**Background**

Cafés and small shops need a folding, double-sided A-frame chalkboard sign to stand on the pavement. Staff carry it out each morning, write the day's offers on both sides and take it in at closing. Cheap boards blow over, fold up when knocked, or need repainting within a year.

We are a joinery works with saws, planers, moulders, presses, CNC routers and a spray shop. We buy from ironmongers, sheet and board merchants, metal fabricators, turners, platers, plastics and rubber moulders, and sign printers.

**Goals**

- Make 2,000 a year, at a works cost of about €90 each.
- Each side shows a writing area of at least 480 mm wide by 600 mm high.
- One person carries it and sets it up without tools; mass 12 kg at most.
- Once locked open, it must not fold up when knocked from either side.
- The writing faces last three years of daily wet wiping without repainting.

**Constraints**

- Standing: within a 750 mm square of pavement, with its top 800 to 1,000 mm above the ground.
- Folded: no more than 75 mm thick, to store behind a door.
- Stays upright under a level push of 25 N at the top, with the feet prevented from sliding.
- Carries 100 N downward on the top from a leaning hand.
- Withstands 100 N pulling either side outward, about 200 mm above the ground, while locked open.
- A writing hand presses with 20 N; the face may give by no more than 1 mm.
- Used outdoors in rain and on wet paving, and indoors overnight. Nothing that water spoils may rest on the ground, and the feet must not scratch floors.
- About 1,000 openings and closings in its life.

# The design

**What keeps it upright**

The 25 N push at the top is the hardest demand, because it wants weight and a wide base while the brief limits both. For a board that tips about its far feet, the push it resists is weight × half the foot spread / height.

I start with the lean. With legs 920 mm long, leaves at 22° from upright would stand 749 mm deep, which uses up the whole 750 mm. At 12°, with some play in the lock, a 10 kg board would go over at about 19 N. I take 18° a leaf: 629 mm deep over the feet and 886 mm high.

The weight has to come from the panels. Pine for the frames is 5.2 litres, about 2.6 kg, and the metal adds some 0.7 kg. Two 6 mm plywood panels would weigh 3.3 kg, making 6.6 kg in all, and that board tips at 19 N. Compact phenolic laminate of the same size is 2.7 litres a panel, 3.8 kg each, and brings the board to about 10.9 kg. I carry 10 kg as the nominal mass and use it for tipping, where the lighter figure is the unfavourable one. Laminate 8 mm thick would take the board to 13.5 kg, over the limit. At 3 mm it would give about 3 mm under a 20 N hand; at 6 mm the plate formula gives 0.4 mm with all edges held.

Laminate costs more than painted plywood, but the chalkboard face is part of the sheet and needs no paint, which the three-year demand asks for. I recover some of the cost in the cutting. A 3050 × 1300 mm sheet gives eight panels of 610 × 746 mm; above 762 mm tall it would give six. The frame is pine for the same reason. Oak would also add about a kilogram and leave nothing of the 12 kg.

**A frame with the panel on its back**

Each leaf has two legs with a top and a bottom rail between them. All the timber is 21 mm thick. The legs and bottom rail are 44 mm wide and the top rail 40 mm. The opening is 532 × 662 mm, and 174 mm of leg stands below the bottom rail.

I could hold the panel in a groove. A 6 mm groove in the middle of 21 mm timber would run into the dowel holes, and a damaged panel could only be changed by breaking the glued joints. Instead the panel lies on the back of the frame, overlapping it by 39 to 44 mm, with twelve 3.5 × 20 countersunk screws. Writing pushes the panel off the frame, so screw heads carry that load. There are screws on both sides of each lower joint, so the panel also braces the frame against racking.

Folded, the panel backs face each other across an 8 mm hinge knuckle: 2 × (21 + 6) + 8 = 62 mm. Timber 33 mm thick would make 86 mm and miss the 75 mm limit.

The joints are two 8 × 30 beech dowels each, glued into holes 16 mm deep on both sides. Mortise and tenon would be stronger but takes more machining on sixteen thousand joints a year. The top pair sits 14 and 30 mm below the leg's top, which leaves 10 mm of wood above the upper hole.

**Hinging at the top**

I buy continuous hinge in 195 mm lengths, two a board, one at each end of the top rails. A full-width length would cost more. Each flap has four 4 × 25 screws that pass through the panel and bite 17 mm into the timber, with 4 mm left over their tips. One goes into the leg and three into the rail, so the flap ties the top joint together.

**Locking against a push and a pull**

A chain stops the feet spreading but cannot push, so a knock would fold the board. A jointed brace holds both ways, but needs an extra pivot on each side and pinches fingers. I choose one flat steel stay on each side, which pivots on the rear leg and drops over a catch on the front leg.

The stay's notch is a T. It drops over the catch through a 7.5 mm mouth; then the leaves settle outward and the catch moves 5.4 mm into the outer branch. If the leaves are pushed together, the catch runs into the inner branch and stops there. A plain notch would have less play, but any upward knock could free it. The T's 10.8 mm of travel lets the leaves close by 4°, to 32°. Halfway, the catch passes the mouth, where a stay that jumps could lift off. That stays open: if a knock frees it, the stay needs a keeper across the mouth.

The stays sit 169 mm down the legs, which puts them 154 mm below the hinge line and makes them 160 mm long. At mid-height they would carry about a third of the load and have less play, but would be 340 mm long and cross the open side where bags and leads catch. The high position has to be paid for in strength:

- Leaning hand, feet free to slide: (50 × 298 + 49 × 173) / 154 = 152 N, or 76 N a stay.
- Outward pull, other side held at the same height: 100 × 682 / 154 = 442 N. The board's own weight adds up to 55 N, so about 250 N a stay, or 500 N if the user hooks only one.

The stay is 3 mm S235, 17 mm wide. Its weakest place is the 5.65 mm web above the notch, where the pull acts 5.7 mm off centre. Bending and tension together come to 0.415 MPa per newton: 104 MPa at 250 N and 207 MPa at 500 N, against a yield of 235 MPa. In the legs, the pull gives 48 N × 555 mm / 3,230 mm³ = 8 MPa, a third of C24 pine's characteristic 24 MPa. One hooked stay could double it, so the stock needs that grade.

A stay turning straight on a wood screw would wear on the thread, and the screw could never be driven tight. Each screw therefore clamps a flanged stainless bush, and the stay bears on its 5.2 mm sleeve. A wave washer at the pivot holds the stay flat and keeps it parked along the leg. At the catch the bush leaves 5 mm for the 3 mm hook, so the hook finds its place.

**Making 2,000 a year**

Legs and rails are planed stock, crosscut, drilled in jigs and stained teak. That asks for square ends, blind holes and one 2.5 mm pilot size. Panels are trimmed and drilled on a router, with every countersink on the back so they are never turned over. Stays are laser cut, tumbled and zinc plated; every slot is wider than the sheet is thick. Bushes are turned from bar in one chucking. Hinges, dowels, screws, washers and feet are bought.

The feet are 20 mm rubber pads, each held by a washer and screw in a recess. With the board leaning, they keep the timber 4.8 mm off the ground and the screw heads about 3 mm.

Assembly begins with one leg. Dowels, rails, more dowels and the second leg follow, then the panel and feet. The two leaves are laid face down, top to top, and the hinges screwed on flat. With the board stood up, the bushes, wave washers and stays go on and their screws are driven home.

**Check against the brief**

- Writing area: met, 532 × 662 mm against 480 × 600 mm.
- Pavement: met, 629 mm deep and 638 mm wide over the stay screws.
- Height: met, 886 mm, or 895 mm with the play closed, within 800 to 1,000 mm.
- Folded thickness: met, 62 mm.
- Mass: met, about 10.9 kg, or 11.4 kg with laminate 0.4 mm over thickness, against 12 kg.
- Level push: met. With the play closed, 98 × 267 / 895 = 29 N; fully spread, 33 N.
- Give under writing: 0.4 mm of the 1 mm allowed, with all edges held; to be tested, as the screws hold them only at points.
- Leaning hand and outward pull: stays and legs hold by calculation; the dowelled joints, hinge screws and stay screws are to be tested.
- Not folding when knocked: the T holds both ways after up to 4° of movement; to be tested with real knocks.
- Setting up alone without tools: met; both stays hook on by hand.
- Off wet ground, no scratching: met, only rubber touches the floor.
- Rain: not shown. The brass-plated steel hinges would rust and must become stainless, as must their zinc-plated screws; the glue must be waterproof (D4), and the stain and the other parts' zinc plating are to be tested outdoors.
- Three years' wiping and 1,000 openings: to be tested.
- €90: not costed; the laminate and bought parts need quotes before release. Pine, eight panels a sheet, short hinges and dowelled joints serve it; the laminate works against it.

The weak spots are still open. The stay screws pull almost across the grain only 10.5 mm from the legs' faces, and the outer hinge screws are 18 mm from the legs' tops. Both could split the pine, so I test them first. If they do, the legs must be thicker (27 mm still folds to 74 mm) and the hinge flaps wider, to set their screws lower. The foot screws hold in end grain; if they pull out on test, they must be longer.

design.py (build123d, millimetres) builds the pieces and their assembly, and ends with product, the parts list, where each made piece names the folder of its shop programs. Its other words: bodies: what moves as one, the first standing still; joins: how the copies of a body hold; joints: a tree, each at 0 in the pose drawn; after: joints that move first; holds_by: the pair that keeps a setting, or hand, or load; lifted: off the floor for this move; stops: copies that meet at the end of a range; order: each copy with the way it comes from, and how far; show: about six seconds of the product at work; carries: the load of its use; yearly: how many are made in a year; spec: the ratings, loads, sizes and flows of such a product.

FILE: design.py
"""Folding A-frame chalkboard: two like leaves, hinged at the top and held open by two hook stays."""
from math import atan, cos, degrees, radians, sin

from build123d import *


# Leaf. Its origin is the middle of the hinge line; x points out of the writing face, -z down the legs.
WIDTH, LENGTH = 620, 920
LEAN = 18  # each leaf from upright
THICK, EASE = 21, 2  # planed timber and the radius of its long edges
LEG_W, TOP_RAIL_W, BOTTOM_RAIL_W = 44, 40, 44
RAIL_L = WIDTH - 2 * LEG_W
PANEL_W, PANEL_H, PANEL_T = 610, 746, 6
LEG_Y = (WIDTH - LEG_W) / 2
TOP_RAIL_Z, BOTTOM_RAIL_Z = -TOP_RAIL_W / 2, -PANEL_H + BOTTOM_RAIL_W / 2

# Two glued dowels in each joint; the top pair sits low, away from the leg's end
DOWEL_D, DOWEL_L, DOWEL_PLAY, DOWEL_DEPTH = 8, 30, 0.05, 16
TOP_DOWEL_ZS, BOTTOM_DOWEL_PITCH = (-14, -30), 20
DOWEL_ZS = (*TOP_DOWEL_ZS, *(BOTTOM_RAIL_Z + side * BOTTOM_DOWEL_PITCH / 2 for side in (-1, 1)))

# Countersunk wood screws 3.5 x 20 for the panels
SCREW_D, SCREW_L, HEAD_D = 3.5, 20, 7
CLEAR_D, PILOT_D, PILOT_DEPTH = 4.5, 2.5, 17.5
DEEP_PILOT = 8 * PILOT_D  # for stays and feet: the drill's whole flute; the screws' points go on by themselves
LEG_SCREW_Y, LEG_SCREW_ZS = 295, (-373, -630, -734)  # alike in all four legs
BOTTOM_SCREW_YS = [164 * (i - 1.5) for i in range(4)]
TOP_SCREW_YS = (-40, 40)  # between the hinges

# Two lengths of stock continuous hinge, 50 open x 2, pin staked
HINGE_L, FLAP_W, FLAP_T, KNUCKLE_D, KNUCKLES, HINGE_PLAY = 195, 25, 2, 8, 13, 0.1
HINGE_HOLES, HINGE_HOLE_D, HINGE_HOLE_PITCH, HINGE_HOLE_Z = 4, 4.8, 60, -18
HINGE_SCREW_D, HINGE_SCREW_L, HINGE_HEAD_D = 4, 25, 8  # countersunk wood screws
# Each flap straps a top joint: one screw in the leg and three in the rail, with the dowels between the first two
HINGE_Y = LEG_SCREW_Y - HINGE_HOLE_PITCH * (HINGE_HOLES - 1) / 2
HINGE_SCREW_YS = sorted(side * (LEG_SCREW_Y - i * HINGE_HOLE_PITCH) for side in (-1, 1) for i in range(HINGE_HOLES))
PANEL_X = KNUCKLE_D / 2  # back of the panel
FRAME_X = PANEL_X + PANEL_T + THICK / 2  # middle of the timber

# Stay: a pivot hole at one end, a T-shaped notch at the other
STAY_W, STAY_Z = 17, -169
STAY_T = 3
SLOT_W, SLOT_L, MOUTH_W, LIP_R = 5.7, 16, 7.5, 1
# Round-head wood screws 4 x 30
STAY_SCREW_D, STAY_SCREW_L, STAY_HEAD_D, STAY_HEAD_H = 4, 30, 8, 2.8
# Each screw is driven home on a flanged bush, on whose sleeve the stay turns or hooks
BUSH_D, BUSH_BORE, FLANGE_D, FLANGE_T, FLANGE_LEAD = 5.2, 4.1, 10, 1, 0.5
# A DIN 137 M5 wave washer, 1 high when free, keeps the stay flat under the pivot's head
WASHER_D, WASHER_BORE, WASHER_T, WASHER_GAP = 10, 5.3, 0.5, 0.7
CATCH_ROOM = 1.3  # between the stay and the catch screw's head
PIVOT_BUSH_L = FLANGE_T + WASHER_GAP + STAY_T
CATCH_BUSH_L = PIVOT_BUSH_L + CATCH_ROOM

# Rubber foot
FOOT_D, FOOT_H, FOOT_R = 20, 6, 3
# A round-head wood screw 3.5 x 25 and a DIN 9021 washer clamp the flat floor of its recess
FOOT_BORE, FOOT_RECESS_D, FOOT_FLOOR = 4, 11.5, 2
FOOT_SCREW_L, FOOT_HEAD_H = 25, 2.4
FOOT_WASHER_D, FOOT_WASHER_BORE, FOOT_WASHER_T = 11, 3.7, 0.8

# The board as it stands open
SIN, COS = sin(radians(LEAN)), cos(radians(LEAN))
APEX = (LENGTH + FOOT_H - FOOT_R) * COS - (FRAME_X - FOOT_D / 2 + FOOT_R) * SIN + FOOT_R
STAY_SPAN = 2 * (FRAME_X * COS - STAY_Z * SIN)
STAY_DROP = -STAY_Z * COS - FRAME_X * SIN
MOUTH_SET = (SLOT_L - BUSH_D) / 2  # from the seated catch bush to the notch's mouth

# Screws in a leaf, as (y, z)
PANEL_SCREWS = ([(side * LEG_SCREW_Y, z) for side in (-1, 1) for z in LEG_SCREW_ZS]
                + [(y, TOP_RAIL_Z) for y in TOP_SCREW_YS] + [(y, BOTTOM_RAIL_Z) for y in BOTTOM_SCREW_YS])
HINGE_SCREWS = [(y, HINGE_HOLE_Z) for y in HINGE_SCREW_YS]


def pilots(y0, z0, width, height):
    """Holes (at, along, d, depth) for the screws that enter the back of a timber centred on y0, z0."""
    return [((-THICK / 2, y - y0, z - z0), (1, 0, 0), PILOT_D, PILOT_DEPTH) for y, z in PANEL_SCREWS + HINGE_SCREWS
            if abs(y - y0) < width / 2 and abs(z - z0) < height / 2]


def leg_holes(side):
    """side is -1 for the left leg and 1 for the right."""
    mid = -LENGTH / 2
    dowels = [((0, -side * LEG_W / 2, z - mid), (0, side, 0), DOWEL_D, DOWEL_DEPTH) for z in DOWEL_ZS]
    stay = ((0, side * LEG_W / 2, STAY_Z - mid), (0, -side, 0), PILOT_D, DEEP_PILOT)
    foot = ((0, 0, mid), (0, 0, 1), PILOT_D, DEEP_PILOT)
    return dowels + pilots(side * LEG_Y, mid, LEG_W, LENGTH) + [foot, stay]


def rail_holes(width, z0):
    dowels = [((0, end * RAIL_L / 2, z - z0), (0, -end, 0), DOWEL_D, DOWEL_DEPTH)
              for end in (-1, 1) for z in DOWEL_ZS if abs(z - z0) < width / 2]
    return dowels + pilots(0, z0, RAIL_L, width)


def timber(plane, width, length, holes):
    """A length of planed timber, centred on its origin, with its blind holes."""
    with BuildPart() as part:
        with BuildSketch(plane):
            RectangleRounded(THICK, width, EASE)
        extrude(amount=length / 2, both=True)
        for at, along, d, depth in holes:
            with Locations(Plane(at, z_dir=-Vector(along))):
                Hole(d / 2, depth)
    return part.part


def make_left_leg():
    return timber(Plane.XY, LEG_W, LENGTH, leg_holes(-1))


def make_right_leg():
    return timber(Plane.XY, LEG_W, LENGTH, leg_holes(1))


def make_top_rail():
    return timber(Plane.XZ, TOP_RAIL_W, RAIL_L, rail_holes(TOP_RAIL_W, TOP_RAIL_Z))


def make_bottom_rail():
    return timber(Plane.XZ, BOTTOM_RAIL_W, RAIL_L, rail_holes(BOTTOM_RAIL_W, BOTTOM_RAIL_Z))


def make_panel():
    """Lies back upward, with the origin at the middle of the back's top edge."""
    with BuildPart() as part:
        Box(PANEL_W, PANEL_H, PANEL_T, align=(Align.CENTER, Align.MAX, Align.MAX))
        with Locations(*PANEL_SCREWS):
            CounterSinkHole(CLEAR_D / 2, HEAD_D / 2, counter_sink_angle=90)
        with Locations(*HINGE_SCREWS):
            Hole(CLEAR_D / 2)
    return part.part


def make_stay():
    """The origin is the pivot; the catch bush seats in the outer branch of the T."""
    mouth = STAY_SPAN - MOUTH_SET
    with BuildPart() as part:
        with BuildSketch() as outline:
            with Locations((STAY_SPAN / 2, 0)):
                SlotCenterToCenter(STAY_SPAN, STAY_W)
            with Locations((mouth, 0)):
                SlotOverall(SLOT_L, SLOT_W, mode=Mode.SUBTRACT)
                Rectangle(MOUTH_W, STAY_W, align=(Align.CENTER, Align.MAX), mode=Mode.SUBTRACT)
            fillet([v for v in outline.vertices() if abs(abs(v.X - mouth) - MOUTH_W / 2) < 0.01], LIP_R)
        extrude(amount=STAY_T)
        Hole(SLOT_W / 2)
    return part.part


def bush(length):
    """The flange stands on z = 0; its chamfer leads the stay's hook onto the sleeve."""
    with BuildPart() as part:
        Cylinder(FLANGE_D / 2, FLANGE_T, align=(Align.CENTER, Align.CENTER, Align.MIN))
        chamfer(part.edges().sort_by(Axis.Z)[-1], FLANGE_LEAD)
        Cylinder(BUSH_D / 2, length, align=(Align.CENTER, Align.CENTER, Align.MIN))
        Hole(BUSH_BORE / 2)
    return part.part


def make_pivot_bush():
    return bush(PIVOT_BUSH_L)


def make_catch_bush():
    return bush(CATCH_BUSH_L)


def flap(first):
    """One flap of the hinge, with every other knuckle from the first; flap 0 carries the pin."""
    # The rolled knuckles are drawn as closed rings, and the staked pin as part of its flap
    pitch, pin_r = HINGE_L / KNUCKLES, KNUCKLE_D / 2 - FLAP_T
    gaps = [(0, pitch * (i - (KNUCKLES - 1) / 2), 0) for i in range(1 - first, KNUCKLES, 2)]
    with BuildPart() as part:
        with BuildSketch(Plane.XZ):
            Circle(KNUCKLE_D / 2)
            with Locations((PANEL_X, 0)):
                Rectangle(FLAP_T, FLAP_W, align=Align.MAX)
        extrude(amount=HINGE_L / 2, both=True)
        with Locations(*gaps):
            Box(KNUCKLE_D, pitch + HINGE_PLAY, KNUCKLE_D + FLAP_T, mode=Mode.SUBTRACT)
        if first:
            Cylinder(pin_r + HINGE_PLAY / 2, HINGE_L, rotation=(90, 0, 0), mode=Mode.SUBTRACT)
        else:
            Cylinder(pin_r, HINGE_L, rotation=(90, 0, 0))
        with Locations(Plane((PANEL_X - FLAP_T, 0, HINGE_HOLE_Z), x_dir=(0, 1, 0), z_dir=(-1, 0, 0))):
            with GridLocations(HINGE_HOLE_PITCH, 0, HINGE_HOLES, 1):
                CounterSinkHole(HINGE_HOLE_D / 2, HINGE_HEAD_D / 2, counter_sink_angle=90)
    return part.part


def make_rear_flap():
    return flap(0)


def make_front_flap():
    return flap(1)


def screw(d, length, head_d, head_h=0):
    """A wood screw with a cross recess: countersunk, or with a round head of height head_h."""
    shank = [(d / 2, 1.2 * d - length), (0.15, -length), (0, -length), (0, head_h)]
    with BuildPart() as part:
        with BuildSketch(Plane.XZ):
            with BuildLine():
                if head_h:
                    Polyline((head_d / 2, 0), (d / 2, 0), *shank)
                    TangentArc((0, head_h), (head_d / 2, 0), tangent=(1, 0))
                else:
                    Polyline((head_d / 2, 0), (d / 2, (d - head_d) / 2), *shank, close=True)
            make_face()
        revolve(axis=Axis.Z)
        with Locations((0, 0, head_h)):
            for turn in (0, 90):
                Box(d, d / 5, 0.8 * d, rotation=(0, 0, turn), mode=Mode.SUBTRACT)
    return part.part


def make_wood_screw():
    return screw(SCREW_D, SCREW_L, HEAD_D)


def make_hinge_screw():
    return screw(HINGE_SCREW_D, HINGE_SCREW_L, HINGE_HEAD_D)


def make_stay_screw():
    return screw(STAY_SCREW_D, STAY_SCREW_L, STAY_HEAD_D, STAY_HEAD_H)


def make_foot_screw():
    return screw(SCREW_D, FOOT_SCREW_L, HEAD_D, FOOT_HEAD_H)


def ring(d, bore, thickness):
    with BuildPart() as part:
        Cylinder(d / 2, thickness, align=(Align.CENTER, Align.CENTER, Align.MIN))
        Hole(bore / 2)
    return part.part


def make_washer():
    return ring(WASHER_D, WASHER_BORE, WASHER_T)


def make_foot_washer():
    return ring(FOOT_WASHER_D, FOOT_WASHER_BORE, FOOT_WASHER_T)


def make_dowel():
    # The flutes that let the glue out are left off
    with BuildPart() as part:
        Cylinder((DOWEL_D - DOWEL_PLAY) / 2, DOWEL_L, rotation=(90, 0, 0))
        chamfer(part.edges().filter_by(GeomType.CIRCLE), DOWEL_D / 8)
    return part.part


def make_foot():
    """Its seat is at z = 0 and its sole points to +z."""
    with BuildPart() as part:
        Cylinder(FOOT_D / 2, FOOT_H, align=(Align.CENTER, Align.CENTER, Align.MIN))
        fillet(part.edges().sort_by(Axis.Z)[-1], FOOT_R)
        with Locations((0, 0, FOOT_H)):
            CounterBoreHole(FOOT_BORE / 2, FOOT_RECESS_D / 2, FOOT_H - FOOT_FLOOR)
    return part.part


if __name__ == "__main__":
    left_leg, right_leg, top_rail, bottom_rail = make_left_leg(), make_right_leg(), make_top_rail(), make_bottom_rail()
    panel, stay, rear_flap, front_flap = make_panel(), make_stay(), make_rear_flap(), make_front_flap()
    wood_screw, hinge_screw, stay_screw = make_wood_screw(), make_hinge_screw(), make_stay_screw()
    pivot_bush, catch_bush, washer, dowel = make_pivot_bush(), make_catch_bush(), make_washer(), make_dowel()
    foot, foot_washer, foot_screw = make_foot(), make_foot_washer(), make_foot_screw()

    front = Pos(0, 0, APEX) * Rot(0, -LEAN, 0)
    rear = Rot(0, 0, 180) * front
    leaves, sides = (rear, front), (-1, 1)
    back = Plane((PANEL_X, 0, 0), x_dir=(0, -1, 0), z_dir=(-1, 0, 0)).location
    soles = [leaf * Pos(FRAME_X, side * LEG_Y, -LENGTH) * Rot(180, 0, 0) for leaf in leaves for side in sides]
    dowels = [leaf * Pos(FRAME_X, side * RAIL_L / 2, z) for leaf in leaves for side in sides for z in DOWEL_ZS]
    # The pivots, on the rear legs' outer faces with z outward
    pivots = [Pos(-STAY_SPAN / 2, side * WIDTH / 2, APEX - STAY_DROP) * Rot(-90 * side, 0, 0) for side in sides]
    catches = [Pos(STAY_SPAN, 0, 0) * place for place in pivots]
    stays = [Pos(-STAY_SPAN / 2, side * (WIDTH / 2 + PIVOT_BUSH_L - STAY_T / 2) + STAY_T / 2, APEX - STAY_DROP) * Rot(90, 0, 0)
             for side in sides]

    assembly = Compound(children=[
        *[leaf * Pos(FRAME_X, -LEG_Y, -LENGTH / 2) * left_leg for leaf in leaves],  # Left leg
        *[leaf * Pos(FRAME_X, LEG_Y, -LENGTH / 2) * right_leg for leaf in leaves],  # Right leg
        *[leaf * Pos(FRAME_X, 0, TOP_RAIL_Z) * top_rail for leaf in leaves],  # Top rail
        *[leaf * Pos(FRAME_X, 0, BOTTOM_RAIL_Z) * bottom_rail for leaf in leaves],  # Bottom rail
        *[place * dowel for place in dowels],  # Dowel
        *[leaf * back * panel for leaf in leaves],  # Panel
        *[leaf * back * Pos(y, z) * wood_screw for leaf in leaves for y, z in PANEL_SCREWS],  # Panel screw
        *[place * foot for place in soles],  # Foot
        *[place * Pos(0, 0, FOOT_FLOOR) * foot_washer for place in soles],  # Foot washer
        *[place * Pos(0, 0, FOOT_FLOOR + FOOT_WASHER_T) * foot_screw for place in soles],  # Foot screw
        *[rear * Pos(0, -side * HINGE_Y) * rear_flap for side in sides],  # Hinge rear flap
        *[front * Pos(0, side * HINGE_Y) * front_flap for side in sides],  # Hinge front flap
        *[leaf * back * Pos(y, z, FLAP_T) * hinge_screw for leaf in leaves for y, z in HINGE_SCREWS],  # Hinge screw
        *[place * pivot_bush for place in pivots],  # Pivot bush
        *[place * Pos(0, 0, FLANGE_T + (WASHER_GAP - WASHER_T) / 2) * washer for place in pivots],  # Washer
        *[place * stay for place in stays],  # Stay
        *[place * Pos(0, 0, PIVOT_BUSH_L) * stay_screw for place in pivots],  # Pivot screw
        *[place * catch_bush for place in catches],  # Catch bush
        *[place * Pos(0, 0, CATCH_BUSH_L) * stay_screw for place in catches],  # Catch screw
    ])


def share(name, count, n):
    """The names of the n-th lot of count copies."""
    return [f"{name}-{(n - 1) * count + i + 1}" for i in range(count)]


def leaf_steps(n):
    """How leaf n (1 rear, 2 front) is built."""
    out = 2 * n - 3
    right, behind, below = [0, out, 0], [-out * COS, 0, -SIN], [out * SIN, 0, -COS]
    return [
        {"put": [f"Left leg-{n}"]},
        {"put": share("Dowel", 4, 2 * n - 1), "from": right, "travel": DOWEL_L},
        {"put": [f"Top rail-{n}", f"Bottom rail-{n}"], "from": right, "travel": DOWEL_L},
        {"put": share("Dowel", 4, 2 * n), "from": right, "travel": DOWEL_L},
        {"put": [f"Right leg-{n}"], "from": right, "travel": DOWEL_L},
        {"put": [f"Panel-{n}"], "from": behind, "travel": 30},
        {"put": share("Panel screw", len(PANEL_SCREWS), n), "from": behind, "travel": 30},
        {"put": share("Foot", 2, n), "from": below, "travel": 30},
        {"put": share("Foot washer", 2, n), "from": below, "travel": 30},
        {"put": share("Foot screw", 2, n), "from": below, "travel": 30},
    ]


FREE = degrees(MOUTH_SET / STAY_DROP)  # closing the leaves so far brings the catch bushes to the notches' mouths
DIP = -FREE / 2  # the stays sink with the catch bushes meanwhile
SHUT = 2 * LEAN + 2 * degrees(atan(PANEL_X / PANEL_H))  # the panels' lower edges meet
FLAT = 2 * LEAN - 180  # the tops of the frames meet
PARKED = 270 - LEAN  # a released stay, swung over the top, lies along its leg
ROUND = 360 + DIP - degrees(atan((STAY_W + BUSH_D) / 2 / (STAY_SPAN - MOUTH_SET)))  # its back meets the catch bush
TIMBER = {"material": "pine", "finish": "teak"}
BUSH = {"material": "stainless steel 303", "finish": "stainless steel"}
HINGE = {"bought": "continuous hinge 50 x 2, 195 long, brass-plated steel", "material": "steel", "finish": "brass"}
STAY_SCREW = {"bought": "round-head wood screw 4 x 30, case-hardened, black zinc", "material": "steel", "finish": "blackened steel",
              "threads": [{"male": True, "d": STAY_SCREW_D, "pitch": -1.8, "from": [0, 0, -4], "to": [0, 0, -STAY_SCREW_L]}]}

product = {
    "name": "A-frame chalkboard",
    "yearly": 2000,
    "pieces": {
        "Left leg": {"folder": "left_leg", **TIMBER},
        "Right leg": {"folder": "right_leg", **TIMBER},
        "Top rail": {"folder": "top_rail", **TIMBER},
        "Bottom rail": {"folder": "bottom_rail", **TIMBER},
        # Exterior compact laminate with a chalkboard face: it needs no paint, and its weight steadies the board
        "Panel": {"folder": "panel", "material": "phenolic laminate", "finish": "#3a3f3d plastic"},
        "Stay": {"folder": "stay", "material": "mild steel S235", "finish": "zinc steel"},
        "Pivot bush": {"folder": "pivot_bush", **BUSH},
        "Catch bush": {"folder": "catch_bush", **BUSH},
        "Dowel": {"bought": "beech dowel 8 x 30", "material": "beech", "finish": "beech"},
        "Foot": {"bought": "screw-on rubber foot 20 x 6", "material": "rubber EPDM", "finish": "#6b4a32 plastic"},
        "Foot washer": {"bought": "large washer 3.7 x 11 x 0.8", "material": "steel", "finish": "zinc steel"},
        "Foot screw": {"bought": "round-head wood screw 3.5 x 25, zinc", "material": "steel", "finish": "zinc steel",
                       "threads": [{"male": True, "d": SCREW_D, "pitch": -1.6, "from": [0, 0, 0], "to": [0, 0, -FOOT_SCREW_L]}]},
        "Hinge rear flap": HINGE, "Hinge front flap": HINGE,
        "Panel screw": {"bought": "WOOD 3.5x20", "finish": "zinc steel"},
        "Hinge screw": {"bought": "WOOD 4x25", "finish": "zinc steel"},
        "Pivot screw": STAY_SCREW, "Catch screw": STAY_SCREW,
        "Washer": {"bought": "DIN137 M5", "finish": "zinc steel"},
    },
    "bodies": {
        "rear leaf": [],
        "front leaf": [copy for step in leaf_steps(2) for copy in step["put"]]
        + share("Hinge front flap", 2, 1) + share("Hinge screw", len(HINGE_SCREWS), 2)
        + share("Catch bush", 2, 1) + share("Catch screw", 2, 1),
        "near stay": ["Stay-1"],
        "far stay": ["Stay-2"],
    },
    # The rails' ends are glued to the legs as well, but only the dowels are counted on
    "joins": [[dowel, f"{timber}-{n}", "glue"] for n in (1, 2)
              for dowel, leg, rail in zip(share("Dowel", 8, n), 4 * ["Left leg"] + 4 * ["Right leg"],
                                          2 * (2 * ["Top rail"] + 2 * ["Bottom rail"]))
              for timber in (leg, rail)],
    "joints": [
        # Hooked, the stays stop the leaves spreading at 0 and closing at 2 x FREE, the two ends of the T.
        # They lift off halfway, at FREE, and the rest of the range is then open. The near one is named
        {"name": "fold", "type": "hinge", "on": "rear leaf", "moves": "front leaf", "at": [0, 0, APEX], "axis": [0, 1, 0],
         "range": [FLAT, SHUT], "after": {"near stay": PARKED, "far stay": PARKED}, "lifted": True,
         "holds_by": ["Stay-1", "Catch bush-1"]},
        # Its wave washer keeps a stay where it is put; with the catch out of reach it turns all round
        *[{"name": name, "type": "hinge", "on": "rear leaf", "moves": name, "axis": [0, -1, 0],
           "at": [-STAY_SPAN / 2, side * WIDTH / 2, APEX - STAY_DROP], "range": [DIP, ROUND], "after": {"fold": FREE},
           "holds_by": [f"Washer-{n}", f"Stay-{n}"]} for n, name, side in ((1, "near stay", -1), (2, "far stay", 1))],
    ],
    "stops": [
        {"joint": "fold", "at": SHUT, "between": ["Panel-1", "Panel-2"]},
        {"joint": "fold", "at": FLAT, "between": ["Top rail-1", "Top rail-2"]},
        *[{"joint": name, "at": end, "between": [f"Stay-{n}", f"Catch bush-{n}"]}
          for n, name in ((1, "near stay"), (2, "far stay")) for end in (DIP, ROUND)],
    ],
    "order": [
        *leaf_steps(1),
        # The hinges are screwed on at fold = FLAT, with both leaves lying face down and top to top;
        # these steps give the directions for the standing board
        {"put": ["Hinge rear flap-1", "Hinge front flap-1"], "from": [COS, 0, -SIN], "travel": 30},
        {"put": ["Hinge rear flap-2", "Hinge front flap-2"], "from": [COS, 0, -SIN], "travel": 30},
        {"put": share("Hinge screw", len(HINGE_SCREWS), 1), "from": [COS, 0, -SIN], "travel": 30},
        {"group": "front leaf", "steps": leaf_steps(2)},
        {"put": ["@front leaf"], "from": [COS, 0, SIN], "travel": 60},
        {"put": share("Hinge screw", len(HINGE_SCREWS), 2), "from": [-COS, 0, -SIN], "travel": 30},
        *[{"put": [f"{name}-{n}"], "from": [0, side, 0], "travel": 35} for n, side in ((1, -1), (2, 1))
          for name in ("Pivot bush", "Catch bush", "Washer", "Stay", "Pivot screw", "Catch screw")],
    ],
    "show": [
        {"move": {"fold": FREE, "near stay": DIP, "far stay": DIP}, "seconds": 0.4},
        {"move": {"near stay": PARKED, "far stay": PARKED}, "seconds": 1.2},
        {"move": {"fold": 2 * LEAN}, "seconds": 1.4},
        {"move": {"fold": FREE}, "seconds": 1.4},
        {"move": {"near stay": DIP, "far stay": DIP}, "seconds": 1.2},
        {"move": {"fold": 0, "near stay": 0, "far stay": 0}, "seconds": 0.4},
    ],
    "carries": [{"on": ["Top rail-1", "Top rail-2"], "newtons": 100}],  # a hand leans on the top
    "spec": {"size": [None, WIDTH, None], "grams": 10000, "loads": [
        {"on": "Panel-2", "newtons": 20, "way": [-COS, 0, -SIN]},  # writing
        {"on": "Bottom rail-2", "newtons": 100, "way": [1, 0, 0]},  # a hand pulls the leaves apart against the stays
    ]},
}
